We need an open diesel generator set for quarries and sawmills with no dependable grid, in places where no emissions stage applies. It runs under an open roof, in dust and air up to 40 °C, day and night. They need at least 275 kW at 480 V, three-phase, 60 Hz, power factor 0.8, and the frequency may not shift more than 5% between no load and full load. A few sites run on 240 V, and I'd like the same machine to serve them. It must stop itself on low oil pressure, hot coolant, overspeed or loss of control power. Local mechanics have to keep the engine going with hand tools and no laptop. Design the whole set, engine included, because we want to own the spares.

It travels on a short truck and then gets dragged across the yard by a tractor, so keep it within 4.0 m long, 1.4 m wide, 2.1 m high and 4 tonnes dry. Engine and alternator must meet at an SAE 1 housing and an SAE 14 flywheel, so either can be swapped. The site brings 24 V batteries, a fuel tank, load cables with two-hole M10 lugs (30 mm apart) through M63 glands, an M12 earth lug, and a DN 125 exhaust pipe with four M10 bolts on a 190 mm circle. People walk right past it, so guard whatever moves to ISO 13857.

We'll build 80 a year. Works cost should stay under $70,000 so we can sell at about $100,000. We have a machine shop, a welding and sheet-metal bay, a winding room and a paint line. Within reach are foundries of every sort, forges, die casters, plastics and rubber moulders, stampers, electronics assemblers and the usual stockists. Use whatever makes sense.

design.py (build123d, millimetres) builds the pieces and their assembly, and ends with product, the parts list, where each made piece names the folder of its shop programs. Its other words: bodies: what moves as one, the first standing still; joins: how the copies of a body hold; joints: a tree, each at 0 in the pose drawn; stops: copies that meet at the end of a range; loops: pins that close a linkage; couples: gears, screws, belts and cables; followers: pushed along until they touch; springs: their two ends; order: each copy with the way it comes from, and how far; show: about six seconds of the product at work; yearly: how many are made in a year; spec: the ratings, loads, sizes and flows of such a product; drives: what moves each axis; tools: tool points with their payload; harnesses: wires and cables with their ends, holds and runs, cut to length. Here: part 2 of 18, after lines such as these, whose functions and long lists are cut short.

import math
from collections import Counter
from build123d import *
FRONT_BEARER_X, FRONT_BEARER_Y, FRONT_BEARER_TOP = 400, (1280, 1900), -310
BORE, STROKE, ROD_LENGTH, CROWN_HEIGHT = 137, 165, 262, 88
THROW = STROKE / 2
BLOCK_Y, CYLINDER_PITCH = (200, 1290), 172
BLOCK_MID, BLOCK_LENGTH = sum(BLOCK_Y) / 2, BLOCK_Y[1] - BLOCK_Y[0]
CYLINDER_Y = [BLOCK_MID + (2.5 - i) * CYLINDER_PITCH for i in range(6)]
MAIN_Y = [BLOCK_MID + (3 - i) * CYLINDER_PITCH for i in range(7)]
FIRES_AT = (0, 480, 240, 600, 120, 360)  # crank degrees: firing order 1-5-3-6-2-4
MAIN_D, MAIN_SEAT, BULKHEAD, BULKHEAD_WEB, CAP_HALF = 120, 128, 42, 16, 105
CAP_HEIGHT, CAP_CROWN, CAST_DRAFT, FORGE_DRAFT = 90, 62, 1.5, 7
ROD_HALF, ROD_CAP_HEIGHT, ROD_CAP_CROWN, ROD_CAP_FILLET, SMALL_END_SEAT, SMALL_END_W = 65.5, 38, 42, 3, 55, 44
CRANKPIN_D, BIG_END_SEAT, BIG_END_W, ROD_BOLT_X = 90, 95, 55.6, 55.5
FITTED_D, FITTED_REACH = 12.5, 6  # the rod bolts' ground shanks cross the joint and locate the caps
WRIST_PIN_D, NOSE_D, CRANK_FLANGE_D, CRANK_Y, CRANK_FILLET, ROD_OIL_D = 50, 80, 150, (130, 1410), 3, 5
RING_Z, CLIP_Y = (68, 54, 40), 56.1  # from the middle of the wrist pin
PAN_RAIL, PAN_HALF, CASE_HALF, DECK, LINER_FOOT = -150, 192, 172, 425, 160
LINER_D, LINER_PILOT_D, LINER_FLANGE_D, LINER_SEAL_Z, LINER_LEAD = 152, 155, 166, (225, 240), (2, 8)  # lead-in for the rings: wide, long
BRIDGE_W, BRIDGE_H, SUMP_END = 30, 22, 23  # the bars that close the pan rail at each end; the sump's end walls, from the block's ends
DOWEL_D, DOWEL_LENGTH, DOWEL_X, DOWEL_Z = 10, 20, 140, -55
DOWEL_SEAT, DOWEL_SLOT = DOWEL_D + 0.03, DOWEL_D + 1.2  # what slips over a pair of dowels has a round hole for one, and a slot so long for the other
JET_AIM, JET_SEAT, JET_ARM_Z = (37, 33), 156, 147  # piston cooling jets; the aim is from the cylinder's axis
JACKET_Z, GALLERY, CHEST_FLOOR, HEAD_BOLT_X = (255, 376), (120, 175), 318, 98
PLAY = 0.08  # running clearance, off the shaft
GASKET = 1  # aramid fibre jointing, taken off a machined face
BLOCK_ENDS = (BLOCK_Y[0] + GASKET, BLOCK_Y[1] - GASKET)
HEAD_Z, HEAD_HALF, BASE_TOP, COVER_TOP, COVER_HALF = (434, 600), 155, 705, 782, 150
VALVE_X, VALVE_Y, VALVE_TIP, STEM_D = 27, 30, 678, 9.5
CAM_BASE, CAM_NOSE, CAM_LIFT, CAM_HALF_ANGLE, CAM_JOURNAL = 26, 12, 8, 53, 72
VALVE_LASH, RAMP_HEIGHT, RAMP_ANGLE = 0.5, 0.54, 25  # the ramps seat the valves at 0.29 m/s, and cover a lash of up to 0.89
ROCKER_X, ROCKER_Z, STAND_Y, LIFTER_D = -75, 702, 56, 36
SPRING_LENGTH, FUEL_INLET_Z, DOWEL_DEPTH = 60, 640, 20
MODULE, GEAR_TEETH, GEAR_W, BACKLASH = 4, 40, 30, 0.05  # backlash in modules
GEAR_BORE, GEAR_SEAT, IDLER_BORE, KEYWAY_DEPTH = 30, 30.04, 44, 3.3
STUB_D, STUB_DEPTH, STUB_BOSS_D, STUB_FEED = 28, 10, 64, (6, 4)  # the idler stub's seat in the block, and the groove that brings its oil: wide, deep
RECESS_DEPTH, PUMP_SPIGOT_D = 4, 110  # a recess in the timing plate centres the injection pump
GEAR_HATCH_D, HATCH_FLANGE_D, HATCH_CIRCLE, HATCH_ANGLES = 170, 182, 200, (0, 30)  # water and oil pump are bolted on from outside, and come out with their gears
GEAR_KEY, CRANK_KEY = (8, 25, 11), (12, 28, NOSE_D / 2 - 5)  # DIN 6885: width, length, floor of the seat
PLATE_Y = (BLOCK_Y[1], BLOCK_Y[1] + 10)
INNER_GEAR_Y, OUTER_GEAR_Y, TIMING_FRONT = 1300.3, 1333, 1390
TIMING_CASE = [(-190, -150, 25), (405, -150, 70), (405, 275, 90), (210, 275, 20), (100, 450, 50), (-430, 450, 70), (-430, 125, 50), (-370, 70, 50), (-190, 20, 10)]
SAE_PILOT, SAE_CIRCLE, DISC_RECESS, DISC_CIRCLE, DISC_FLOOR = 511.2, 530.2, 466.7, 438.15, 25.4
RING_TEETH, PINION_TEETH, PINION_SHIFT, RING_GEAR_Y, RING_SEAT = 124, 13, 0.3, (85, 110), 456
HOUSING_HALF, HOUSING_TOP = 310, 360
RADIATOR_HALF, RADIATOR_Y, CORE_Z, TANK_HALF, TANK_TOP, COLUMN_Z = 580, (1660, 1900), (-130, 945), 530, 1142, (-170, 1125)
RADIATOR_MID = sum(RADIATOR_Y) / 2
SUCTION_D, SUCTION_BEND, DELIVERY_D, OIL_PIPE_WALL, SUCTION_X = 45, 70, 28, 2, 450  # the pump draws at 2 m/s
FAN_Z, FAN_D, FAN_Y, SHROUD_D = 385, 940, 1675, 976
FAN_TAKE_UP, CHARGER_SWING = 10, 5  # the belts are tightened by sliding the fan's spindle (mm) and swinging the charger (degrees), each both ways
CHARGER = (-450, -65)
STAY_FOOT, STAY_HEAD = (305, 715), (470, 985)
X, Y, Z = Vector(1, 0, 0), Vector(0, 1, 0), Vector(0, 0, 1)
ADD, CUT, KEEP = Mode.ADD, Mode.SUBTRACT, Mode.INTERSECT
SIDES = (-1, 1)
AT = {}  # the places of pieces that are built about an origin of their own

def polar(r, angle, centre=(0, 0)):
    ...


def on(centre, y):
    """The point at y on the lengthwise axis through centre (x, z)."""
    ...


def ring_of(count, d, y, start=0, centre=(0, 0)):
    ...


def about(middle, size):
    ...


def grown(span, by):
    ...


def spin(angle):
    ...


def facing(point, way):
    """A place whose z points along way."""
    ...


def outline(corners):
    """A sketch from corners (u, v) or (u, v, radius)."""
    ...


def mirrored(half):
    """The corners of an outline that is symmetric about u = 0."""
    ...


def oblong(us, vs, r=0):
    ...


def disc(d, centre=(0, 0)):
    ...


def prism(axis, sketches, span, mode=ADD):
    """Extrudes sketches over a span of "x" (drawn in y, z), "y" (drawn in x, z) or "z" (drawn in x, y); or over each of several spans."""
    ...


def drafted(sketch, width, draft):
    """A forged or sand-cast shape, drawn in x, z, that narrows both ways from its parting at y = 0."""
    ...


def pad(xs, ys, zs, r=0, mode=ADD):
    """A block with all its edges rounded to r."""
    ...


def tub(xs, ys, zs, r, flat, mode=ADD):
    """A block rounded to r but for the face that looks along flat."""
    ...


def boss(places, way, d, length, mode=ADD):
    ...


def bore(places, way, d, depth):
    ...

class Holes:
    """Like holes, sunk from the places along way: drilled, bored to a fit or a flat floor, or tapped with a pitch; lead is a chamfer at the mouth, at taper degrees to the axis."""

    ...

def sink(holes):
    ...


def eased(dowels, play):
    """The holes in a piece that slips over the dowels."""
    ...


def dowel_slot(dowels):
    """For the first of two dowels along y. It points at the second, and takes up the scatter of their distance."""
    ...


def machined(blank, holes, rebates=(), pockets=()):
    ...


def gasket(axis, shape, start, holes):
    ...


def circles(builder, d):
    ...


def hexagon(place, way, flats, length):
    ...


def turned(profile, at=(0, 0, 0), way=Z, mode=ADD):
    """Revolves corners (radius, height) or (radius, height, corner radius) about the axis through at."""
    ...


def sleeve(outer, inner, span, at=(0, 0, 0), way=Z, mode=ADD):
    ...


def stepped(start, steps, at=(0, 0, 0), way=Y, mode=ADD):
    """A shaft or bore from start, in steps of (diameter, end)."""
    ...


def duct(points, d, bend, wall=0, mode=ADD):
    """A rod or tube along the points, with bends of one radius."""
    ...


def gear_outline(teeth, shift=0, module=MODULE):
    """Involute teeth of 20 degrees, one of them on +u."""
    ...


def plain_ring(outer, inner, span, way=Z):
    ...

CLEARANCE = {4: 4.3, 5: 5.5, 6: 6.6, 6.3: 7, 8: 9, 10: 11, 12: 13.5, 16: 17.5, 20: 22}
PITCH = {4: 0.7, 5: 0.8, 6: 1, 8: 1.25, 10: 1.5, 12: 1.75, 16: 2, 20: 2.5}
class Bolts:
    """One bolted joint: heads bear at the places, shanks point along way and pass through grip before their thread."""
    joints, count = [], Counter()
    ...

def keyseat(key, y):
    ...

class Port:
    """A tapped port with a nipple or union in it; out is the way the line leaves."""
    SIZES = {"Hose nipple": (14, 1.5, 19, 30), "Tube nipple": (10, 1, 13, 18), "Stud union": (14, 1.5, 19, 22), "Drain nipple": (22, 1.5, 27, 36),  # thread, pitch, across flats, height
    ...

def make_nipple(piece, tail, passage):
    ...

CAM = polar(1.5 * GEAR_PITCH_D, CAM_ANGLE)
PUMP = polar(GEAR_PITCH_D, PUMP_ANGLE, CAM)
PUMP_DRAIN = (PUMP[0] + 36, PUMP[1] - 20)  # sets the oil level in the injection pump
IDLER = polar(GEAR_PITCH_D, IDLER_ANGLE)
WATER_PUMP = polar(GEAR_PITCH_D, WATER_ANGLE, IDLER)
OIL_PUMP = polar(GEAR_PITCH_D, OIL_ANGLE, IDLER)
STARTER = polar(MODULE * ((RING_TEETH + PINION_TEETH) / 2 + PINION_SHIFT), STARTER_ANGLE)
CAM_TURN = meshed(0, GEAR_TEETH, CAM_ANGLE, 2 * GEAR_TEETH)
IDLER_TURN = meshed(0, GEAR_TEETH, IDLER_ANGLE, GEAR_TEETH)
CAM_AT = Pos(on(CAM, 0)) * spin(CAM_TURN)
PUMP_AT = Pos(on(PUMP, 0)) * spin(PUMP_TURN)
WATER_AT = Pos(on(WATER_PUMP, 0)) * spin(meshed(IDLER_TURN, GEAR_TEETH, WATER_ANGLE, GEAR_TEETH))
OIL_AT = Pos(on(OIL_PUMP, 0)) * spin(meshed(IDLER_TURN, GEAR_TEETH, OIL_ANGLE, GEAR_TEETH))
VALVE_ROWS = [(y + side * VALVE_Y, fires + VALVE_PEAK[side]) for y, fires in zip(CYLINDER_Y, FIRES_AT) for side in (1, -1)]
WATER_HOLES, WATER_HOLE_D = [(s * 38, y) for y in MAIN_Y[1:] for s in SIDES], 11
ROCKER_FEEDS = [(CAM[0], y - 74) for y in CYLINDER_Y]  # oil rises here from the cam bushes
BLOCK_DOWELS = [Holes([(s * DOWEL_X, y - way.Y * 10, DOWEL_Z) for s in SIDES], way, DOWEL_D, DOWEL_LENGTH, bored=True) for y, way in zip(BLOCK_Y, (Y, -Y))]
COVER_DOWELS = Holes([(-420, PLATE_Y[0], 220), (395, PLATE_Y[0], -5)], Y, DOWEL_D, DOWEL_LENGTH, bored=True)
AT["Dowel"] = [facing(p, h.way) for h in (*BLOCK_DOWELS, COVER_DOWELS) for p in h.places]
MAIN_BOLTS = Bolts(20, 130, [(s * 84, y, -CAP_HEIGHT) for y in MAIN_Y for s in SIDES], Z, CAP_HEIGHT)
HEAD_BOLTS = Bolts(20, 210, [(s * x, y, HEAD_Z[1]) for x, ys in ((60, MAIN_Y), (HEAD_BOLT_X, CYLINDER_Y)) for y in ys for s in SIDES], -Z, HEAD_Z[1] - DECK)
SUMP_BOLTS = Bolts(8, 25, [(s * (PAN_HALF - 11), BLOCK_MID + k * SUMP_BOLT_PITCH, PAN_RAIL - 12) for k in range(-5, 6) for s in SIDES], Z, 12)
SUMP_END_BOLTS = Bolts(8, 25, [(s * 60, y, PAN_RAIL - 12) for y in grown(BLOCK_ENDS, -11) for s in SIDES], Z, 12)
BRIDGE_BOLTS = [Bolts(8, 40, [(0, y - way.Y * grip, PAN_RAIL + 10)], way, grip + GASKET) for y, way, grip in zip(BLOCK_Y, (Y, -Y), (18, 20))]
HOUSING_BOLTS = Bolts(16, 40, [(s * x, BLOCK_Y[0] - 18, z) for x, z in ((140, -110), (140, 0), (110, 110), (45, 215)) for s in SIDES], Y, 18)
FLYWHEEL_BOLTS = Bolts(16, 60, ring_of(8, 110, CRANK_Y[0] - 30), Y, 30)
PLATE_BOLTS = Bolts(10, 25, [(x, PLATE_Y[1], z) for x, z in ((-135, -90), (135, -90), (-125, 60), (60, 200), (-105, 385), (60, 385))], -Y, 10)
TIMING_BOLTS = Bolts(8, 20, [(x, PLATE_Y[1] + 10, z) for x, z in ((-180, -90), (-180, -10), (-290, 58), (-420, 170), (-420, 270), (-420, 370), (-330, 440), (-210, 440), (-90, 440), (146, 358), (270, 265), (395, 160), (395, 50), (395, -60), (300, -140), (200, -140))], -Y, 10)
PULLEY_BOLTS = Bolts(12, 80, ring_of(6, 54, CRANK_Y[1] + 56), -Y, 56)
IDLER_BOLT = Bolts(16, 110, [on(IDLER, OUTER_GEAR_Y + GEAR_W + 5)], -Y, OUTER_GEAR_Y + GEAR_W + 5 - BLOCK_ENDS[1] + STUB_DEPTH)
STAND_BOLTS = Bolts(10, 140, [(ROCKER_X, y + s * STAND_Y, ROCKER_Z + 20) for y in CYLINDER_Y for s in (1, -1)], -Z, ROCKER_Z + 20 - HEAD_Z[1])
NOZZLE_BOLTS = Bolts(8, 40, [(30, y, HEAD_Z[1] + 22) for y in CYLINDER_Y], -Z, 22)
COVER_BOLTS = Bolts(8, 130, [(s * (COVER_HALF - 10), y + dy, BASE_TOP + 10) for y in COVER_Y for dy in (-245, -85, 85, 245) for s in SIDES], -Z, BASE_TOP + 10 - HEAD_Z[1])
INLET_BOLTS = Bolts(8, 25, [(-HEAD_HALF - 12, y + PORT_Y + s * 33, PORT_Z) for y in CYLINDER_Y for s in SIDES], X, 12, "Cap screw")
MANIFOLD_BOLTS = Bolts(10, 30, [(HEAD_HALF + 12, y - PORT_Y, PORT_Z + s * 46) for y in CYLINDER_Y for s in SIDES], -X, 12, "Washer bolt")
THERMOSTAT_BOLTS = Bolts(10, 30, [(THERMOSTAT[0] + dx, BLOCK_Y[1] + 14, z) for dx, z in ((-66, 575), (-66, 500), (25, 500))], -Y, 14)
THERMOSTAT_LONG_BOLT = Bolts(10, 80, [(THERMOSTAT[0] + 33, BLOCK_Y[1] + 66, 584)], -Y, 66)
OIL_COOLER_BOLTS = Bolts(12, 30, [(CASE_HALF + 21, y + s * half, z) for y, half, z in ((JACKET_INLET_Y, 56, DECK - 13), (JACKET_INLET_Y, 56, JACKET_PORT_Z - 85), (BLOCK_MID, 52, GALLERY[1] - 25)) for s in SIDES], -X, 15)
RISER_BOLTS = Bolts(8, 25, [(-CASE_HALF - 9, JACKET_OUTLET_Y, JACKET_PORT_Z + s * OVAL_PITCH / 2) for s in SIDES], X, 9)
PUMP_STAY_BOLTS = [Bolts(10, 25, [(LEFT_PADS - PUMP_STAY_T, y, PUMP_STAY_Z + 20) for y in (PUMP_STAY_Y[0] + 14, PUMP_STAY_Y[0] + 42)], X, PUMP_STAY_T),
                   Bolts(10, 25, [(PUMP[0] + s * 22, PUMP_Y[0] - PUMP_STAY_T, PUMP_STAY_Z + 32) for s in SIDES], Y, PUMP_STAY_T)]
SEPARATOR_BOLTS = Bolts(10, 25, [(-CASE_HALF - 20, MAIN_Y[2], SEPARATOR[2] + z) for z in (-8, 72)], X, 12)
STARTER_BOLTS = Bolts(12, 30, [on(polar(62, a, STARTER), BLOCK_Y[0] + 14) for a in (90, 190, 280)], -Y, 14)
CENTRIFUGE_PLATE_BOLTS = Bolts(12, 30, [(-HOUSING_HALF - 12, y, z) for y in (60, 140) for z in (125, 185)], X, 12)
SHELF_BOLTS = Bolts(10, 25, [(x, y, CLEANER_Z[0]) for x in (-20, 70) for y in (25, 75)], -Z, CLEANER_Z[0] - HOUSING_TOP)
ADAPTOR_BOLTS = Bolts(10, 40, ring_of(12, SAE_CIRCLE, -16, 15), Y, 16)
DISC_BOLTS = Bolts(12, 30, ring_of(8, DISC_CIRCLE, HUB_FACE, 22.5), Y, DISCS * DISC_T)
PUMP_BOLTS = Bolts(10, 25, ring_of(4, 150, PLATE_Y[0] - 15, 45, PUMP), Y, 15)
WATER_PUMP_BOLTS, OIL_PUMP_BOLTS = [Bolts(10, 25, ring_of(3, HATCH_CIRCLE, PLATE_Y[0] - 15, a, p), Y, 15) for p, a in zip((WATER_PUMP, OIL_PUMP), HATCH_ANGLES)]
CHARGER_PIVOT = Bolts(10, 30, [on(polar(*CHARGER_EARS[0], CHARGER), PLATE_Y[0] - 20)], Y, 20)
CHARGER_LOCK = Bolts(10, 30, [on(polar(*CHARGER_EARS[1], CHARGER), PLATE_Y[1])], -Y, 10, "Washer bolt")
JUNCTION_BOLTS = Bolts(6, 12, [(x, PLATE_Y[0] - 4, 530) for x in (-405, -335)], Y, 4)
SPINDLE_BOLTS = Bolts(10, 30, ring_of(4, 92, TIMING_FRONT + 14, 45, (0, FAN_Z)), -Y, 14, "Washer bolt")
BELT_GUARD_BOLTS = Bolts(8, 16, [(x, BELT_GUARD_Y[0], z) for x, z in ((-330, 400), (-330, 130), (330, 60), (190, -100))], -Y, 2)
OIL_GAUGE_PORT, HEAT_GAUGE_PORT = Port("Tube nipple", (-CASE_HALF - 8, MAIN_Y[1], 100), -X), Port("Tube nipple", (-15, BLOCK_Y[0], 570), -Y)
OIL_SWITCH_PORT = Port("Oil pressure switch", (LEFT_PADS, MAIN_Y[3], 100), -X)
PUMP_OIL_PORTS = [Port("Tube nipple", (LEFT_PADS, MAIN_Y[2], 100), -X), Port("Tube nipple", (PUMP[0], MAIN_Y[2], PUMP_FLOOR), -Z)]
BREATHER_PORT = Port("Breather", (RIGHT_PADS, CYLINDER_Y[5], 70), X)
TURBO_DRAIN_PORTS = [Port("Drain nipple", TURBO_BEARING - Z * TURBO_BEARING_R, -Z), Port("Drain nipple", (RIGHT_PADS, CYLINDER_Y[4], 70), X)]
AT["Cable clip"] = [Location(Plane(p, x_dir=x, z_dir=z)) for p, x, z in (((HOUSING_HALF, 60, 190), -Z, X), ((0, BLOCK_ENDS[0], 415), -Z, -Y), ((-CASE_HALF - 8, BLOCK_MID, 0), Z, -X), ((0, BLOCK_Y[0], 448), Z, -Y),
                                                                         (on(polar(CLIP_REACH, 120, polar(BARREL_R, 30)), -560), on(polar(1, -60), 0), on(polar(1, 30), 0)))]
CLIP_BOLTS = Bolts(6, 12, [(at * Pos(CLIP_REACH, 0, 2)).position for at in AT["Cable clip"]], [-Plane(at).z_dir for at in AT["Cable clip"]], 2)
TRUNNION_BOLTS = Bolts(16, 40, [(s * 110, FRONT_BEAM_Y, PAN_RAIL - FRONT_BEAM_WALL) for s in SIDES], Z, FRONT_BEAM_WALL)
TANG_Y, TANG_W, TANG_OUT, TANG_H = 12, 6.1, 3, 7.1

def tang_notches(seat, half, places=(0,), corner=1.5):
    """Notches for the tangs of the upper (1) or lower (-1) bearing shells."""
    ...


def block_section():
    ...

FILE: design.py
def make_rear_gasket():  # it also shuts the oil gallery and the cam tunnel
    shape = (block_section() & oblong(about(0, 2 * PAN_HALF), (PAN_RAIL, 262))) - oblong(about(0, 2 * CAP_HALF), (PAN_RAIL + BRIDGE_H, 0), 4) - disc(CRANK_FLANGE_D + 30)
    return gasket("y", shape, BLOCK_Y[0], [*HOUSING_BOLTS.cleared(), *BRIDGE_BOLTS[0].cleared(), eased(BLOCK_DOWELS[0], 0.5)])


AT["Sump bridge"] = [Pos(0, y, PAN_RAIL) * Rot(0, 0, a) for y, a in zip(BLOCK_ENDS, (0, 180))]
SUMP_BRIDGE_HOLES = [Holes([(p.X, p.Y - BLOCK_ENDS[0], 0) for p in SUMP_END_BOLTS.places[:2]], Z, 8, 15.5, pitch=PITCH[8]), Holes((0, 0, 10), Y, 8, 23.5, pitch=PITCH[8])]


def sump_bridge_blank():
    with BuildPart() as bridge:
        pad(about(0, 2 * CAP_HALF - 0.06), (0, BRIDGE_W), (0, BRIDGE_H))
    return bridge.part


def make_sump_bridge():  # bedded in sealant in the main caps' register, it backs the sump gasket and the end gasket
    return machined(sump_bridge_blank(), SUMP_BRIDGE_HOLES)


AT["Cooling jet"] = [Pos(GALLERY[0], y + JET_AIM[1], JET_SEAT) for y in CYLINDER_Y]


def make_cooling_jet():  # sprays 4 L/min from the gallery under the piston's crown; in one with its banjo bolt
    reach, low = JET_AIM[0] - GALLERY[0], JET_ARM_Z - JET_SEAT
    way = [(0, 0, low), (reach, 0, low), (reach, 0, 1)]
    with BuildPart() as jet:
        stepped(-14, [(18, 0), (10, 9)], way=Z)
        hexagon((0, 0, -14), -Z, 14, 6)
        duct(way, 5, 6)
        duct(way, 2, 6, mode=CUT)
        bore((0, 0, 9), -Z, 5, 21)
    return jet.part


AT["Liner"] = [Pos(0, y, DECK) for y in CYLINDER_Y]
LINER_TOP, LINER_PROUD = HEAD_Z[0] - GASKET + 0.04, 0.08  # the flange bites the head gasket; the spacer plate is ground to stand so far under it
SHIM_T = 0.8
SPACER_Z = (DECK + SHIM_T, LINER_TOP - LINER_PROUD)
LINER_GROOVE_D, LINER_GROOVES = LINER_D - 6.4, [about(z - DECK, 5.2) for z in LINER_SEAL_Z]


def make_liner():
    foot, top, r, pilot, step = LINER_FOOT - DECK, LINER_TOP - DECK, LINER_D / 2 - 0.03, LINER_PILOT_D / 2 - 0.03, JACKET_Z[1] - DECK
    with BuildPart() as liner:
        turned([(BORE / 2, foot + LINER_LEAD[1]), (BORE / 2 + LINER_LEAD[0], foot), (r - 1, foot), (r, foot + 3), (r, step - 5), (pilot, step), (pilot, 0), (LINER_FLANGE_D / 2, 0), (LINER_FLANGE_D / 2, top), (BORE / 2, top)])
        for span in LINER_GROOVES:
            sleeve(LINER_D, LINER_GROOVE_D, span, mode=CUT)
    return liner.part


AT["Liner seal set"] = [Pos(0, y, 0) for y in CYLINDER_Y]


def make_liner_seal_set():  # one ring toward the water and one toward the oil
    with BuildPart() as seals:
        with Locations(*[(0, 0, z) for z in LINER_SEAL_Z]):
            Torus(LINER_GROOVE_D / 2 + 2, 2)
    return seals.part


AT["Main cap"] = [Pos(0, y, 0) for y in MAIN_Y]


def main_cap_casting(stock=0):
    with BuildPart() as cap:
        drafted(outline(mirrored([(CAP_HALF + 2, 2), (CAP_HALF + 2, -CAP_HEIGHT - 2), (62, -CAP_HEIGHT - 2, 6), (45, -104, 20)])) - disc(MAIN_SEAT - 8), BULKHEAD + 2 * stock, CAST_DRAFT)
    return cap.part


def make_main_cap():
    casting = main_cap_casting()
    with BuildPart() as cap:
        add(casting)
        prism("y", outline(mirrored([(CAP_HALF, 0), (CAP_HALF, -CAP_HEIGHT), (CAP_CROWN, -CAP_HEIGHT), (CAP_CROWN, -110)])) - disc(MAIN_SEAT), about(0, BULKHEAD), KEEP)
        tang_notches(MAIN_SEAT, -1)
        MAIN_BOLTS.clear(AT["Main cap"][0])
    return cap.part


def half_shell(seat, journal, width, flange=0):
    """The upper half of a plain bearing, with its tang and oil holes."""
    with BuildPart() as shell:
        sleeve(seat, journal, about(0, width), way=Y)
        if flange:
            for side in SIDES:
                sleeve(flange, journal, (side * BULKHEAD / 2, side * width / 2), way=Y)
            chamfer(circles(shell, journal).group_by(lambda edge: abs(edge.arc_center.Y))[-1], CRANK_FILLET)
        pad((-seat, seat), (-width, width), (-seat, 0), mode=CUT)
        pad((seat / 2 - 1.5, seat / 2 + 1.5), about(TANG_Y, 6), (0, 7))
        if journal == MAIN_D:
            sleeve(journal + 3, journal, about(0, 8), way=Y, mode=CUT)
            for end in (GALLERY, CAM):
                bore((0, 0, 0), on(end, 0).normalized(), 8, seat)
        else:
            bore((0, 0, 0), Z, ROD_OIL_D, seat)
    return shell.part


AT["Main shell"] = [Pos(0, y, 0) * spin(a) for a in (0, 180) for y in MAIN_Y if y != BLOCK_MID]
AT["Thrust shell"] = [Pos(0, BLOCK_MID, 0) * spin(a) for a in (0, 180)]


CRANK_CHEEK, CRANKPIN_W = CYLINDER_PITCH / 2 - 25, BIG_END_W + 0.4
OIL_WAY_OVERRUN, OIL_SPOT_D, OIL_SPOT_DEPTH = 6, 11, 3
CRANK_STEPS = [(CRANK_FLANGE_D, MAIN_Y[6] - 25), (MAIN_D - PLAY, BLOCK_Y[1] - 4), (96, OUTER_GEAR_Y), (NOSE_D + 0.06, OUTER_GEAR_Y + GEAR_W), (NOSE_D, CRANK_Y[1])]


def crank_web():
    """With its counterweight; the crankpin lies on +u."""
    return outline([(-124, -40, 60), (-78, -98, 15), (0, -76, 60), (THROW + 58, -52, 50), (THROW + 58, 52, 50), (0, 76, 60), (-78, 98, 15), (-124, 40, 60)]) & (disc(248) + oblong((0, 150), (-100, 100)))


def crank_oil_ways():
    """From the groove of each main bearing to its crankpin."""
    ends = [(on(polar(-MAIN_D / 2, 90 - fires), main), on(polar(THROW + CRANKPIN_D / 2, 90 - fires), y)) for y, main, fires in zip(CYLINDER_Y, MAIN_Y, FIRES_AT)]
    return [Holes(start - (end - start).normalized() * OIL_WAY_OVERRUN, end - start, 8, (end - start).length + 2 * OIL_WAY_OVERRUN) for start, end in ends]


def crank_spot_faces():
    """A flat on each crankpin, square to its oil way, for the drill to start on."""
    return [Holes(h.places[0] + h.way * h.depth, -h.way, OIL_SPOT_D, OIL_WAY_OVERRUN + OIL_SPOT_DEPTH, bored=True) for h in crank_oil_ways()]


def make_crankshaft():
    web = crank_web()
    with BuildPart() as crank:
        stepped(CRANK_Y[0], CRANK_STEPS)
        bore([(0, y - CRANK_CHEEK, 0) for y in CYLINDER_Y], Y, MAIN_D + 1, 2 * CRANK_CHEEK)
        for y, fires in zip(CYLINDER_Y, FIRES_AT):
            prism("y", Rot(0, 0, 90 - fires) * web, [(y - CRANK_CHEEK, y - CRANKPIN_W / 2), (y + CRANKPIN_W / 2, y + CRANK_CHEEK)])
            boss(on(polar(THROW, 90 - fires), y - CRANKPIN_W / 2), Y, CRANKPIN_D - PLAY, CRANKPIN_W)
        fillet(circles(crank, MAIN_D - PLAY).filter_by_position(Axis.Y, CRANK_Y[0], MAIN_Y[0]) + circles(crank, CRANKPIN_D - PLAY), CRANK_FILLET)
        keyseat(CRANK_KEY, OUTER_GEAR_Y + GEAR_W / 2)
        sink(crank_spot_faces())
        sink(crank_oil_ways() + FLYWHEEL_BOLTS.tapped() + PULLEY_BOLTS.tapped())
    return crank.part


CRANKPINS = [on(polar(THROW, 90 - fires), y) for y, fires in zip(CYLINDER_Y, FIRES_AT)]
WRIST_PINS = [Vector(0, p.Y, p.Z + math.sqrt(ROD_LENGTH ** 2 - p.X ** 2)) for p in CRANKPINS]
AT["Connecting rod"] = AT["Rod cap"] = [Pos(p) * spin(math.degrees(math.asin(p.X / ROD_LENGTH))) for p in CRANKPINS]
AT["Rod shell"] = [at * spin(a) for a in (0, 180) for at in AT["Rod cap"]]
AT["Piston"] = AT["Wrist pin"] = AT["Small end bush"] = [Pos(p) for p in WRIST_PINS]
AT["Piston ring set"] = [Pos(p) for p in WRIST_PINS]
AT["Pin circlip"] = [Pos(p + Y * side * CLIP_Y) for p in WRIST_PINS for side in SIDES]
ROD_BOLTS = [Bolts(12, 65, [(at * Pos(s * ROD_BOLT_X, 0, -ROD_CAP_HEIGHT)).position for s in SIDES], (top - pin).normalized(), ROD_CAP_HEIGHT, "Rod bolt") for at, pin, top in zip(AT["Rod cap"], CRANKPINS, WRIST_PINS)]


def rod_forging(stock=0):
    """An I-section shank between the two eyes."""
    with BuildPart() as rod:
        drafted(outline(mirrored([(ROD_HALF, -4), (ROD_HALF, 36, 8), (30, 62, 30)])), BIG_END_W + 2 * stock, FORGE_DRAFT)
        drafted(outline(mirrored([(48, 40), (23, 85, 60), (18, ROD_LENGTH - 20)])), 34, FORGE_DRAFT)
        drafted(disc(78, (0, ROD_LENGTH)), SMALL_END_W + 2 * stock, FORGE_DRAFT)
        for side in SIDES:
            extrude(Pos(0, side * 17, 0) * (Plane.XZ * oblong((-11, 11), (80, ROD_LENGTH - 48), 10).face()), 11, dir=Y * -side, taper=FORGE_DRAFT, mode=CUT)
    return rod.part


ROD_OIL_WAY = Holes((0, 0, ROD_LENGTH + 40), -Z, ROD_OIL_D, ROD_LENGTH)
CAP_FIT, ROD_FIT = [Holes([(s * ROD_BOLT_X, 0, z) for s in SIDES], Z, FITTED_D, depth, bored=True) for z, depth in ((-ROD_CAP_HEIGHT, ROD_CAP_HEIGHT), (0, FITTED_REACH + 1.5))]


def make_connecting_rod():  # oil rises through its shank to the wrist pin
    forging = rod_forging()
    with BuildPart() as rod:
        add(forging)
        split(bisect_by=Plane.XY, keep=Keep.TOP)
        prism("y", [disc(BIG_END_SEAT), disc(SMALL_END_SEAT, (0, ROD_LENGTH))], about(0, BIG_END_W), CUT)
        tang_notches(BIG_END_SEAT, 1)
        ROD_BOLTS[0].tap(AT["Rod cap"][0])
        sink([ROD_OIL_WAY, ROD_FIT])
    return rod.part


def make_small_end_bush():  # its groove leads the oil round the pin to a metering hole
    with BuildPart() as bush:
        sleeve(SMALL_END_SEAT, WRIST_PIN_D, about(0, SMALL_END_W), way=Y)
        sleeve(WRIST_PIN_D + 2, WRIST_PIN_D, about(0, ROD_OIL_D + 1), way=Y, mode=CUT)
        bore((0, 0, 0), -Z, ROD_OIL_D, SMALL_END_SEAT)
        bore((0, 0, 0), Z, ROD_OIL_D / 2, SMALL_END_SEAT)
    return bush.part


def rod_cap_forging(stock=0):
    with BuildPart() as cap:
        drafted(outline(mirrored([(ROD_HALF, 4), (ROD_HALF, -ROD_CAP_HEIGHT - 5), (52, -ROD_CAP_HEIGHT - 5, 4), (44, -52, 12), (20, -65, 30)])), BIG_END_W + 2 * stock, FORGE_DRAFT)
    return cap.part


def make_rod_cap():
    forging = rod_cap_forging()
    with BuildPart() as cap:
        add(forging)
        prism("y", outline(mirrored([(70, 0), (70, -ROD_CAP_HEIGHT), (ROD_CAP_CROWN, -ROD_CAP_HEIGHT, ROD_CAP_FILLET), (ROD_CAP_CROWN, -70)])) - disc(BIG_END_SEAT), about(0, BIG_END_W), KEEP)
        tang_notches(BIG_END_SEAT, -1)
        sink([CAP_FIT])
    return cap.part


SKIRT_Z, RING_GROOVE, CLIP_GROOVE = (-50, -36), (BORE - 12, 3.15), (53, 2.15)  # grooves: diameter, width
BOWL_R, BOWL_DEPTH = 48, 23  # compression ratio 14.3
SKIRT_PLAY, LAND_PLAY = 0.28, 0.9  # cold; at work the skirt takes up 0.22 and the top land 0.66
RING_DRAINS = [Holes([(s * RING_GROOVE[0] / 2, y, RING_Z[2]) for y in (-8, 8)], X * -s, 2.5, 12) for s in SIDES]  # behind the oil ring
PISTON_POCKET, POCKET_TOP = oblong((-52, 52), about(0, SMALL_END_W + 1), 12), 44
SPRAY_W, NOTCH_W, NOTCH_TOP = 18, 12, -19  # the shaft up which the jet sprays, and the notch in the skirt that clears the jet
SPRAY_Y = (SPRAY_W / 2, JET_AIM[1] - 2)


def make_piston():
    r, land, floor = (BORE - SKIRT_PLAY) / 2, (BORE - LAND_PLAY) / 2, CROWN_HEIGHT - BOWL_DEPTH
    with BuildPart() as piston:
        turned([(0, CROWN_HEIGHT - 14), (30, floor, 10), (BOWL_R, floor, 8), (BOWL_R, CROWN_HEIGHT), (land, CROWN_HEIGHT), (land, RING_Z[2]), (r, RING_Z[2]),
                (r, SKIRT_Z[0] + 1.5), (r - 0.5, SKIRT_Z[0]), (r - 7, SKIRT_Z[0]), (r - 7, SKIRT_Z[1]), (0, SKIRT_Z[1])])
        prism("z", PISTON_POCKET, (SKIRT_Z[1], POCKET_TOP), CUT)
        prism("z", oblong(about(JET_AIM[0], SPRAY_W), grown(SPRAY_Y, SPRAY_W / 2), SPRAY_W / 2), (SKIRT_Z[1], POCKET_TOP), CUT)
        prism("z", oblong((JET_AIM[0] - NOTCH_W / 2, BORE), about(JET_AIM[1], NOTCH_W), NOTCH_W / 2), (SKIRT_Z[0], NOTCH_TOP), CUT)
        for z in RING_Z:
            sleeve(BORE, RING_GROOVE[0], about(z, RING_GROOVE[1]), mode=CUT)
        bore((0, -r, 0), Y, WRIST_PIN_D, 2 * r)
        prism("y", disc(CLIP_GROOVE[0]), [about(side * CLIP_Y, CLIP_GROOVE[1]) for side in SIDES], CUT)
        sink(RING_DRAINS)
    return piston.part


def make_wrist_pin():
    return plain_ring(WRIST_PIN_D - 0.04, 24, (-55, 55), Y)


def make_piston_ring_set():  # two compression rings and an oil ring, their gaps staggered
    with BuildPart() as rings:
        for k, z in enumerate(RING_Z):
            prism("z", disc(BORE - 0.06) - disc(BORE - 10) - Rot(0, 0, 120 * k) * oblong((0, BORE), about(0, 0.6)), about(z, 3))
    return rings.part


def circlip(outer, inner, t, gap=0):
    with BuildPart() as clip:
        sleeve(outer, inner, about(0, t), way=Y)
        pad(about(0, gap or inner / 5), (-t, t), (0, outer), mode=CUT)
    return clip.part


RING_SHRINK_D = RING_SEAT + 0.5  # both faces are ground; the ring goes on at 200 C, bears 230 MPa, and holds 14,000 N m against the stalled starter's 1,430
FLYWHEEL_SECTION = [(25, CRANK_Y[0] - 30), (100, CRANK_Y[0] - 30, 10), (120, 75, 10), (180, 75, 12), (192, DISC_FLOOR), (DISC_RECESS / 2, DISC_FLOOR), (DISC_RECESS / 2, 17), (245, 17), (245, RING_GEAR_Y[0] - 8), (238, RING_GEAR_Y[0]),
                    (RING_SHRINK_D / 2, RING_GEAR_Y[0]), (RING_SHRINK_D / 2, RING_GEAR_Y[1]), (130, RING_GEAR_Y[1], 10), (100, CRANK_Y[0] + 8), (CRANK_FLANGE_D / 2 + 0.02, CRANK_Y[0] + 8), (CRANK_FLANGE_D / 2 + 0.02, CRANK_Y[0]), (25, CRANK_Y[0])]


def make_flywheel():  # SAE 14 recess and bolt circle
    with BuildPart() as wheel:
        turned(FLYWHEEL_SECTION, way=Y)
        FLYWHEEL_BOLTS.clear()
        DISC_BOLTS.tap()
    return wheel.part


def make_ring_gear():
    with BuildPart() as gear:
        prism("y", gear_outline(RING_TEETH), RING_GEAR_Y)
        prism("y", disc(RING_SEAT), RING_GEAR_Y, CUT)
    return gear.part


PICKUP_ANGLE, PICKUP_SEAT, PICKUP_GAP = 125, 292, 0.7
PICKUP_REACH = PICKUP_SEAT - MODULE * (RING_TEETH / 2 + 1) - PICKUP_GAP
PICKUP_AT = Pos(on(polar(PICKUP_SEAT, PICKUP_ANGLE), sum(RING_GEAR_Y) / 2)) * spin(PICKUP_ANGLE - 90)
SLING_BOSS = Vector(-72, 1, 335)  # takes an M12 eye bolt while the housing is fitted
HOUSING_DOWEL_DEPTH = 12


def flywheel_housing_casting():
    front = BLOCK_Y[0]
    with BuildPart() as housing:
        stepped(0, [(584, 26), (556, front)])
        prism("y", outline(mirrored([(150, -290, 60), (HOUSING_HALF - 8, -190, 30), (HOUSING_HALF - 20, 190, 60), (215, 300, 60), (110, HOUSING_TOP, 60)])) + disc(164, STARTER), (front - 18, front))
        for side in SIDES:  # mounting pads
            tub((side * 215, side * HOUSING_HALF), (8, front), (-205, -50), 10, X * side)
            tub((side * 170, side * HOUSING_HALF), (25, front - 10), (100, 210), 10, X * side)
        tub((-110, 110), (4, front), (240, HOUSING_TOP), 14, Z)
        pad((-100, 100), (34, front - 14), (230, HOUSING_TOP - 18), 10, CUT)
        prism("y", outline(mirrored([(255, 140), (215, 285, 50), (110, HOUSING_TOP - 4, 40)])), (4, 22))
        boss(SLING_BOSS, Y, 30, 5)
        boss(PICKUP_AT.position, on(polar(-1, PICKUP_ANGLE), 0), 36, 22)
        bore(PICKUP_AT.position, on(polar(1, PICKUP_ANGLE), 0), 44, 60)
        stepped(0, [(SAE_PILOT - 8, 34), (538, front - 18)], mode=CUT)
        prism("y", [oblong((s * 150, s * (HOUSING_HALF - wall)), zs, 8) for s in SIDES for zs, wall in (((-195, -60), 12), ((110, 200), 21))], (36, front - 18), CUT)
    return housing.part


def flywheel_housing_holes():  # SAE 1 bore and bolt circle
    front = BLOCK_Y[0]
    return [Holes((0, 0, 0), Y, SAE_PILOT, 35, bored=True), Holes((0, front, 0), -Y, CRANK_FLANGE_D + 30, 20, bored=True), Holes(on(STARTER, front), -Y, 92, front - 75, bored=True),
            Holes(PICKUP_AT.position, on(polar(-1, PICKUP_ANGLE), 0), 16, 28, pitch=1.5), *HOUSING_BOLTS.cleared(), *BRIDGE_BOLTS[0].cleared(),
            Holes((DOWEL_X, front, DOWEL_Z), -Y, DOWEL_SEAT, HOUSING_DOWEL_DEPTH, bored=True), Holes(SLING_BOSS, Y, 12, 22, pitch=PITCH[12]),
            *[h for joint in (ADAPTOR_BOLTS, STARTER_BOLTS, CENTRIFUGE_PLATE_BOLTS, SHELF_BOLTS, CLIP_BOLTS) for h in joint.tapped()]]


def make_flywheel_housing():
    return machined(flywheel_housing_casting(), flywheel_housing_holes(), pockets=[(dowel_slot(BLOCK_DOWELS[0]), (BLOCK_Y[0] - HOUSING_DOWEL_DEPTH, BLOCK_Y[0]))])


AT["Speed pickup"] = [PICKUP_AT]


def make_speed_pickup():
    with BuildPart() as pickup:
        stepped(-PICKUP_REACH, [(16, 24)], way=Z)
        hexagon((0, 0, 0), Z, 24, 8)
    return pickup.part


AT["Rear seal"], AT["Front seal"] = [Pos(0, BLOCK_Y[0] - 17, 0)], [Pos(0, TIMING_FRONT - 10, 0)]
SUMP_FLOOR, SUMP_STEP, SUMP_WELL_Y, SUCTION = -450, -285, 600, (480, -398)
SUMP_TOP, SUMP_BOSS_X, STRAINER_X, STRAINER_NECK = PAN_RAIL - GASKET, 178, 146, 16
SUMP_SEAT_D, SUMP_SEAT_RISE = 17, 0.5  # the bolts' heads bear on milled pads under the rim
SUCTION_PORT = Port("Suction union", (SUMP_BOSS_X, *SUCTION), X)
SUMP_DRAIN, DIPSTICK, DIPSTICK_WAY = Vector(-SUMP_BOSS_X, 280, SUMP_FLOOR + 26), Vector(200, (MAIN_Y[5] + CYLINDER_Y[5]) / 2, -195), on(polar(1, 230), 0)


def sump_rim():
    return oblong(about(0, 2 * PAN_HALF), BLOCK_ENDS, 12)


def sump_casting():
    with BuildPart() as sump:
        prism("z", sump_rim(), (PAN_RAIL - SUMP_BOLTS.grip + SUMP_SEAT_RISE, SUMP_TOP))
        boss(SUMP_BOLTS.places + SUMP_END_BOLTS.places, Z, SUMP_SEAT_D, SUMP_SEAT_RISE)
        boss(DIPSTICK, DIPSTICK_WAY, 26, 66)
        for wall, mode in ((0, ADD), (8, CUT)):
            tub(about(0, 340 - 2 * wall), grown(BLOCK_Y, -SUMP_END - wall), (SUMP_STEP + wall, SUMP_TOP), 30 - wall, Z, mode)
            tub(about(0, 340 - 2 * wall), (BLOCK_Y[0] + SUMP_END + wall, SUMP_WELL_Y - wall), (SUMP_FLOOR + wall, SUMP_TOP), 30 - wall, Z, mode)
        boss(SUMP_DRAIN, X, 50, 20)
        boss(SUCTION_PORT.at, -X, SUCTION_PORT.d + 20, SUMP_BOSS_X - STRAINER_X)
        bore(SUCTION_PORT.at, -X, SUCTION_PORT.d - 24, SUMP_BOSS_X - STRAINER_X)
    return sump.part


def sump_holes():
    return [Holes(SUMP_DRAIN, X, 24, 22, pitch=1.5), SUCTION_PORT.through(SUMP_BOSS_X - STRAINER_X), Holes(DIPSTICK - DIPSTICK_WAY, DIPSTICK_WAY, 12, 74, bored=True), *SUMP_BOLTS.cleared(), *SUMP_END_BOLTS.cleared()]


def make_sump():
    return machined(sump_casting(), sump_holes())

def make_sump_gasket():
    return gasket("z", sump_rim() - oblong(about(0, 324), grown(BLOCK_ENDS, -BRIDGE_W), 22), SUMP_TOP, SUMP_BOLTS.cleared() + SUMP_END_BOLTS.cleared())


AT["Strainer"], AT["Dipstick"] = [facing((STRAINER_X, *SUCTION), -X)], [facing(DIPSTICK, -DIPSTICK_WAY)]


def make_strainer():
    with BuildPart() as strainer:
        stepped(-STRAINER_NECK, [(SUCTION_PORT.d, 0), (70, 130)], way=Z)
        stepped(-STRAINER_NECK, [(SUCTION_D, 2), (67, 128)], way=Z, mode=CUT)
        for angle in (0, 60, 120):
            bore([(*polar(-36, angle), z) for z in (20, 50, 80, 110)], Vector(polar(1, angle)), 22, 72)
    return strainer.part


def make_dipstick():
    with BuildPart() as stick:
        stepped(-20, [(12.04, 0), (20, 5), (6, 42)], way=Z)
        pad((-3, 3), (-0.5, 0.5), (-250, -20))
        sleeve(36, 26, (-2.5, 2.5), (0, 0, 58), Y)
    return stick.part


def make_breather():
    nipple = make_nipple("Breather", 24, 16)
    with BuildPart() as breather:
        add(nipple)
        turned([(8, 16), (32, 16, 4), (32, 74, 8), (0, 74), (0, 70), (8, 70)])
        bore((0, 0, 58), X, 12, 33)
    return breather.part


def make_oil_pressure_switch():
    d, _, flats, high = Port.SIZES["Oil pressure switch"]
    with BuildPart() as switch:
        stepped(-Port.DEPTH, [(d, 0), (21, 30), (14, high)], way=Z)
        hexagon((0, 0, 0), Z, flats, 12)
        bore((0, 0, -Port.DEPTH), Z, 3, 14)
    return switch.part


TANK_DRAIN = Vector(TANK_HALF + 6, RADIATOR_MID, FRONT_BEARER_TOP + 24)
AT["Drain plug"] = [facing(SUMP_DRAIN, -X), facing(TANK_DRAIN, X)]


def make_drain_plug():
    with BuildPart() as plug:
        stepped(-14, [(24, 0), (32, 4)], way=Z)
        hexagon((0, 0, 4), Z, 22, 9)
    return plug.part


# ======================================================================== Engine: timing gears


def swung(point, angle):
    """Where a point of the charger lies when it is swung about its pivot."""
    pivot = CHARGER_PIVOT.places[0]
    p = pivot + (point - pivot).rotate(Axis.Y, -angle)
    return (p.X, p.Z)


def timing_plate_blank():
    slot = Edge.make_three_point_arc(*[swung(CHARGER_LOCK.places[0], a) for a in (-CHARGER_SWING, 0, CHARGER_SWING)])
    with BuildPart() as plate:
        prism("y", outline(TIMING_CASE), PLATE_Y)
        # horns for the radiator stays and the junction box, and an ear for the charging alternator
        x, z = STAY_FOOT
        prism("y", outline([(-430, 350), (-430, 610, 30), (-x - 12, z + 24, 12), (-x + 24, z + 24, 12), (-x + 24, 560, 40), (-170, 440)]), PLATE_Y)
        prism("y", outline([(x - 24, z + 24, 12), (x + 24, z + 24, 12), (x + 45, 240), (x - 65, 240)]), PLATE_Y)
        prism("y", outline([(-430, 200), (-445, 10), (-372, -160, 10), (-305, -135, 15), (-230, 60)]) - disc(184, swung(on(CHARGER, 0), CHARGER_SWING / 3)), PLATE_Y)
        prism("y", Face(Wire([slot]).offset_2d(CLEARANCE[CHARGER_LOCK.d] / 2)), PLATE_Y, CUT)
        prism("y", [disc(104), disc(42, CAM), disc(42, PUMP), disc(10, PUMP_DRAIN), disc(40, (0, -108)), disc(STUB_D + 4, IDLER), disc(GEAR_HATCH_D - 4, WATER_PUMP), disc(GEAR_HATCH_D - 4, OIL_PUMP), *[disc(13.5, (s * x, z)) for s in SIDES]], PLATE_Y, CUT)
        for joint in (PLATE_BOLTS, BRIDGE_BOLTS[1]):
            joint.clear()
    return plate.part


def timing_plate_holes():
    return [h for joint in (TIMING_BOLTS, PUMP_BOLTS, WATER_PUMP_BOLTS, OIL_PUMP_BOLTS, CHARGER_PIVOT, JUNCTION_BOLTS) for h in joint.tapped()]


def timing_plate_seats():  # bored in one setting, they fix the gears' centres
    back, t = PLATE_Y[0], PLATE_Y[1] - PLATE_Y[0]
    return [Holes(on(PUMP, back), Y, PUMP_SPIGOT_D, RECESS_DEPTH, bored=True), Holes([on(WATER_PUMP, back), on(OIL_PUMP, back)], Y, GEAR_HATCH_D, t, bored=True),
            Holes((DOWEL_X, back, DOWEL_Z), Y, DOWEL_SEAT, t, bored=True), Holes(COVER_DOWELS.places, Y, COVER_DOWELS.d, t, bored=True)]


def make_timing_plate():
    return machined(timing_plate_blank(), timing_plate_holes() + timing_plate_seats(), pockets=[(dowel_slot(BLOCK_DOWELS[1]), PLATE_Y)])


def inset(sketch, amount):
    return Face(sketch.face().outer_wire().offset_2d(-amount))


def timing_cover_casting():
    case, back = outline(TIMING_CASE), PLATE_Y[1] + GASKET
    with BuildPart() as cover:
        prism("y", inset(case, 20), (back, TIMING_FRONT))
        fillet(cover.edges().group_by(Axis.Y)[-1], 4)
        prism("y", case, (back, PLATE_Y[1] + 10))
        prism("y", inset(case, 28), (back, TIMING_FRONT - 10), CUT)
        for p in TRUNNION_BOLTS.places:
            pad(about(p.X, 50), (PLATE_Y[1] + 10, TIMING_FRONT - 10), (PAN_RAIL, PAN_RAIL + 24))
            boss((p.X, p.Y, PAN_RAIL), Z, 32, 54)
        boss((0, TIMING_FRONT, FAN_Z), -Y, 112, 24)
        boss([p - Y * 2 for p in BELT_GUARD_BOLTS.places], -Y, 24, 26)
    return cover.part


def timing_cover_holes():
    return [Holes((0, TIMING_FRONT, 0), -Y, NOSE_D + 20, 11, bored=True), Holes(COVER_DOWELS.places[1] + Y * DOWEL_LENGTH / 2, Y, DOWEL_SEAT, DOWEL_LENGTH / 2 + 1, bored=True),
            *TIMING_BOLTS.cleared(), *BRIDGE_BOLTS[1].cleared(), *TRUNNION_BOLTS.tapped(), *SPINDLE_BOLTS.tapped(), *BELT_GUARD_BOLTS.tapped()]


def make_timing_cover():
    return machined(timing_cover_casting(), timing_cover_holes(), pockets=[(dowel_slot(COVER_DOWELS), about(PLATE_Y[1], DOWEL_LENGTH))])


def make_timing_gasket():
    return gasket("y", outline(TIMING_CASE) - inset(outline(TIMING_CASE), 28), PLATE_Y[1], [*TIMING_BOLTS.cleared(), *BRIDGE_BOLTS[1].cleared(), eased(COVER_DOWELS, 0.5)])


CAM_GEAR_RECESS, CAM_GEAR_WEB, CAM_GEAR_BOSS = (276, 70), 14, (60, OUTER_GEAR_Y - INNER_GEAR_Y - GEAR_W)


def timing_gear(teeth, hole, key=0):
    with BuildPart() as gear:
        prism("y", gear_outline(teeth), (0, GEAR_W))
        if teeth > GEAR_TEETH:
            sleeve(*CAM_GEAR_RECESS, (CAM_GEAR_WEB, GEAR_W), way=Y, mode=CUT)
            boss((0, 0, 0), -Y, *CAM_GEAR_BOSS)
        prism("y", disc(hole) + oblong(about(0, key), (0, hole / 2 + KEYWAY_DEPTH)) if key else disc(hole), (-GEAR_W, GEAR_W), CUT)
    return gear.part


AT["Crank gear"] = [Pos(0, OUTER_GEAR_Y, 0)]
AT["Cam gear"] = [CAM_AT * Pos(0, OUTER_GEAR_Y, 0)]
AT["Drive gear"] = [at * Pos(0, y, 0) for at, y in ((CAM_AT, INNER_GEAR_Y), (PUMP_AT, INNER_GEAR_Y), (WATER_AT, OUTER_GEAR_Y), (OIL_AT, OUTER_GEAR_Y))]
AT["Idler gear"] = AT["Idler bush"] = [Pos(on(IDLER, OUTER_GEAR_Y)) * spin(IDLER_TURN)]
AT["Idler stub"] = [Pos(on(IDLER, OUTER_GEAR_Y))]
AT["Crank key"] = [Pos(0, OUTER_GEAR_Y + GEAR_W / 2, CRANK_KEY[2])]
AT["Gear key"] = [at * Pos(0, GEAR_W / 2, GEAR_KEY[2]) for at in AT["Drive gear"] + AT["Cam gear"]]


def make_crank_gear():
    return timing_gear(GEAR_TEETH, NOSE_D, CRANK_KEY[0])


def make_cam_gear():
    return timing_gear(2 * GEAR_TEETH, GEAR_BORE, GEAR_KEY[0])


PULLER_HOLES = Holes(ring_of(2, 80, GEAR_W), -Y, 10, GEAR_W, pitch=PITCH[10])


def make_drive_gear():
    return machined(timing_gear(GEAR_TEETH, GEAR_BORE, GEAR_KEY[0]), [PULLER_HOLES])


def make_idler_gear():
    return timing_gear(GEAR_TEETH, IDLER_BORE)


STUB_END = BLOCK_ENDS[1] - STUB_DEPTH + 1 - OUTER_GEAR_Y
STUB_OIL_WAYS = Holes([(0, y, 21) for y in (sum(PLATE_Y) / 2 - OUTER_GEAR_Y, GEAR_W / 2)], -Z, 4, 42)


def make_idler_stub():  # its shank is seated in the block; oil enters it within the timing plate and passes along the bolt to the bush
    with BuildPart() as stub:
        stepped(STUB_END, [(STUB_D - 0.03, -0.2), (40 - PLAY, GEAR_W + 0.2), (56, GEAR_W + 5)])
        chamfer(stub.edges().sort_by(Axis.Y)[0], 1)
        IDLER_BOLT.clear(AT["Idler stub"][0])
        sink([STUB_OIL_WAYS])
    return stub.part


AT["Idler spacer"] = [Pos(on(IDLER, PLATE_Y[1]))]


def make_idler_spacer():
    return plain_ring(56, STUB_D + 0.5, (0, OUTER_GEAR_Y - 0.2 - PLATE_Y[1]), Y)


# ======================================================================== Engine: head and valve gear

NOSE_REACH = CAM_BASE + CAM_LIFT - CAM_NOSE


def cam_arcs():
    """Half a cam with its nose on +u: nose, flank, ramp and base circle, each as centre, radius and the directions of its two ends."""
    foot, nose, way = CAM_HALF_ANGLE + RAMP_ANGLE, Vector(NOSE_REACH, 0), Vector(polar(1, CAM_HALF_ANGLE))
    ramp_r = CAM_BASE + RAMP_HEIGHT / (1 - math.cos(math.radians(RAMP_ANGLE)))
    ramp = Vector(polar(CAM_BASE - ramp_r, foot))
    more = ((nose - ramp).length ** 2 - (ramp_r - CAM_NOSE) ** 2) / (2 * (ramp_r - CAM_NOSE - (nose - ramp).dot(way)))
    flank = ramp - way * more
    shoulder = (nose - flank).get_angle(X)
    return [(nose, CAM_NOSE, 0, shoulder), (flank, ramp_r + more, shoulder, CAM_HALF_ANGLE), (ramp, ramp_r, CAM_HALF_ANGLE, foot), (Vector(), CAM_BASE, foot, 180)]


def cam_lobe():
    nose, flank, ramp, base = cam_arcs()
    far_side = [(Vector(centre.X, -centre.Y), r, -end, -start) for centre, r, start, end in (ramp, flank)]
    arcs = [(*nose[:2], -nose[3], nose[3]), flank, ramp, (*base[:3], 360 - base[2]), *far_side]
    return Face(Wire([Edge.make_three_point_arc(*[polar(r, a, (centre.X, centre.Y)) for a in (start, (start + end) / 2, end)]) for centre, r, start, end in arcs]))


def cam_lift(angle):
    """The rise of a flat lifter that stands so many degrees from the nose."""
    angle = abs((angle + 180) % 360 - 180)
    return next(centre.dot(Vector(polar(1, angle))) + r - CAM_BASE for centre, r, _, end in cam_arcs() if angle <= end)


BALL_R, CUP_R, BALL_SWAY = 5, 6, 0.35  # the lash screw's ball swings so far to each side of the pushrod's axis
PUSH_ARM, VALVE_ARM = ROCKER_X - CAM[0] + BALL_SWAY, -ROCKER_X
LIFTS = [(y, cam_lift(peak / 2)) for y, peak in VALVE_ROWS]
OPENINGS = [(y, max(lift * VALVE_ARM / PUSH_ARM - VALVE_LASH, 0)) for y, lift in LIFTS]
ROCKER_TILTS = [math.degrees(math.asin(lift / PUSH_ARM)) for _, lift in LIFTS]
PUSHROD_SEAT = 20
PUSHROD_LENGTH = ROCKER_Z - BALL_R - CAM[1] - CAM_BASE - PUSHROD_SEAT
AT["Camshaft"] = [CAM_AT]
AT["Cam bush"] = [Pos(on(CAM, y)) for y in MAIN_Y]
AT["Lifter"] = [Pos(CAM[0], y, CAM[1] + CAM_BASE + lift) for y, lift in LIFTS]
AT["Pushrod"] = [at * Pos(0, 0, PUSHROD_SEAT) for at in AT["Lifter"]]
AT["Rocker"] = [Pos(ROCKER_X, y, ROCKER_Z) * spin(-tilt) for (y, _), tilt in zip(LIFTS, ROCKER_TILTS)]
AT["Lash screw"] = [at * Pos(-PUSH_ARM, 0, 0) for at in AT["Rocker"]]
AT["Rocker shaft"] = [Pos(ROCKER_X, y, ROCKER_Z) for y in CYLINDER_Y]
AT["Rocker stand"] = [Pos(p.X, p.Y, ROCKER_Z) * Rot(0, 0, 180 * k) for k, p in enumerate(STAND_BOLTS.places)]
AT["Valve bridge"] = [Pos(0, y, VALVE_TIP - drop) for y, drop in OPENINGS]
AT["Valve"] = [Pos(s * VALVE_X, y, HEAD_Z[0] - drop) for y, drop in OPENINGS for s in SIDES]
AT["Spring retainer"] = [at * Pos(0, 0, HEAD_Z[1] + SPRING_LENGTH - HEAD_Z[0]) for at in AT["Valve"]]


def make_bridge_dowel():  # the head's set of twelve
    with BuildPart() as dowel:
        for y, _ in VALVE_ROWS:
            turned([(0, 0), (4, 0), (5, 1), (5, 79), (4, 80), (0, 80)], (0, y, HEAD_Z[1] - DOWEL_DEPTH))
    return dowel.part


def make_cam_bush():
    with BuildPart() as bush:
        sleeve(CAM_JOURNAL + 6, CAM_JOURNAL, (-18, 18), way=Y)
        bore((0, 0, 0), -on(CAM, 0).normalized(), 8, CAM_JOURNAL)
        sleeve(CAM_JOURNAL + 6, CAM_JOURNAL + 4, (0, 14), way=Y, mode=CUT)  # leads oil round its back to the rockers
    return bush.part


LOBE_W, CAM_JOURNAL_Y = 16, [about(y, 38) for y in MAIN_Y[:0:-1]] + [(MAIN_Y[0] - 19, PLATE_Y[0] - 0.1)]


def make_camshaft():
    with BuildPart() as shaft:
        stepped(MAIN_Y[6], [(44, MAIN_Y[0]), (40, INNER_GEAR_Y), (GEAR_SEAT, OUTER_GEAR_Y + GEAR_W)])
        for span in CAM_JOURNAL_Y:
            prism("y", disc(CAM_JOURNAL - PLAY), span)
        for y, peak in VALVE_ROWS:
            prism("y", Rot(0, 0, 90 + peak / 2 - CAM_TURN) * cam_lobe(), about(y, LOBE_W))
        for y in (INNER_GEAR_Y, OUTER_GEAR_Y):
            keyseat(GEAR_KEY, y + GEAR_W / 2)
    return shaft.part


LIFTER_H = 75
LIFTER_HOLES = [Holes((0, 0, LIFTER_H), -Z, 28, 40, bored=True), Holes((0, 0, LIFTER_H), -Z, 12.3, LIFTER_H - PUSHROD_SEAT, bored=True)]


def make_lifter():  # flat-faced
    with BuildPart() as lifter:
        boss((0, 0, 0), Z, LIFTER_D - PLAY, LIFTER_H)
        chamfer(lifter.edges().filter_by(GeomType.CIRCLE), 0.5)
        sink(LIFTER_HOLES)
    return lifter.part


PUSHROD_D, PUSHROD_TOP = 14, PUSHROD_LENGTH + 3
CUP_CENTRE = PUSHROD_LENGTH + BALL_R + math.sqrt((CUP_R - BALL_R) ** 2 - BALL_SWAY ** 2)


def make_pushrod():  # its spherical cup bears 1,750 MPa at full lift
    with BuildPart() as rod:
        turned([(0, 0), (6, 0, 3), (6, 18), (PUSHROD_D / 2, 20), (PUSHROD_D / 2, PUSHROD_TOP), (0, PUSHROD_TOP)])
        with Locations((0, 0, CUP_CENTRE)):
            Sphere(CUP_R, mode=CUT)
    return rod.part


FERRULES, FERRULE_WALL, FERRULE_H = [(p, WATER_HOLE_D) for p in WATER_HOLES] + [(p, 7) for p in ROCKER_FEEDS], 2.5, 10.6  # places and bores


def make_ferrule_set():  # one in each water and oil passage, squeezed 15% between block and head
    with BuildPart() as ferrules:
        prism("z", [disc(d + 2 * FERRULE_WALL + 0.08, p) - disc(d, p) for p, d in FERRULES], about((DECK + HEAD_Z[0]) / 2, FERRULE_H))
    return ferrules.part


def deck_sheet(span, opening=LINER_FLANGE_D + 0.5, bolt_hole=CLEARANCE[HEAD_BOLTS.d]):
    """A layer between block and head, open for cylinders, pushrods, ferrules and bolts."""
    with BuildPart() as sheet:
        prism("z", oblong(about(0, 2 * HEAD_HALF), BLOCK_Y, 10), span)
        prism("z", [disc(opening, (0, y)) for y in CYLINDER_Y] + [disc(20, (CAM[0], y)) for y, _ in VALVE_ROWS] + [disc(d + 2 * FERRULE_WALL, p) for p, d in FERRULES], span, CUT)
        HEAD_BOLTS.cut(bolt_hole, 0, HEAD_BOLTS.grip + 1)
    return sheet.part


def make_spacer_gasket():  # a metal shim, which does not settle under the plate
    return deck_sheet((DECK, SPACER_Z[0]))


def make_spacer_plate():
    return deck_sheet(SPACER_Z)


def make_head_gasket():  # annealed copper; the liners' proud flanges press it with 80 MPa, and close holes locate it on the bolts
    return deck_sheet((HEAD_Z[0] - GASKET, HEAD_Z[0]), BORE + 2, HEAD_BOLTS.d + 0.4)


VALVES, THROAT_D, SEAT_D, SEAT_DEPTH = [(s * VALVE_X, y) for y, _ in VALVE_ROWS for s in SIDES], 38, 51, 3
STAND_FEED_X = 13  # oil comes up so far beside the bolt of each rear rocker stand
CORE_PLUG_D, CORE_PLUG_DEPTH = 20, 6
PLUG_SEATS = [Holes(places, way, CORE_PLUG_D, CORE_PLUG_DEPTH, bored=True)
              for places, way in (([(x, BLOCK_Y[0], z) for x, z in ((25, 545), (25, 490), (83, 485))], Y), ([(HEAD_HALF, CYLINDER_Y[k] + 18, 552) for k in (0, 3, 5)], -X))]
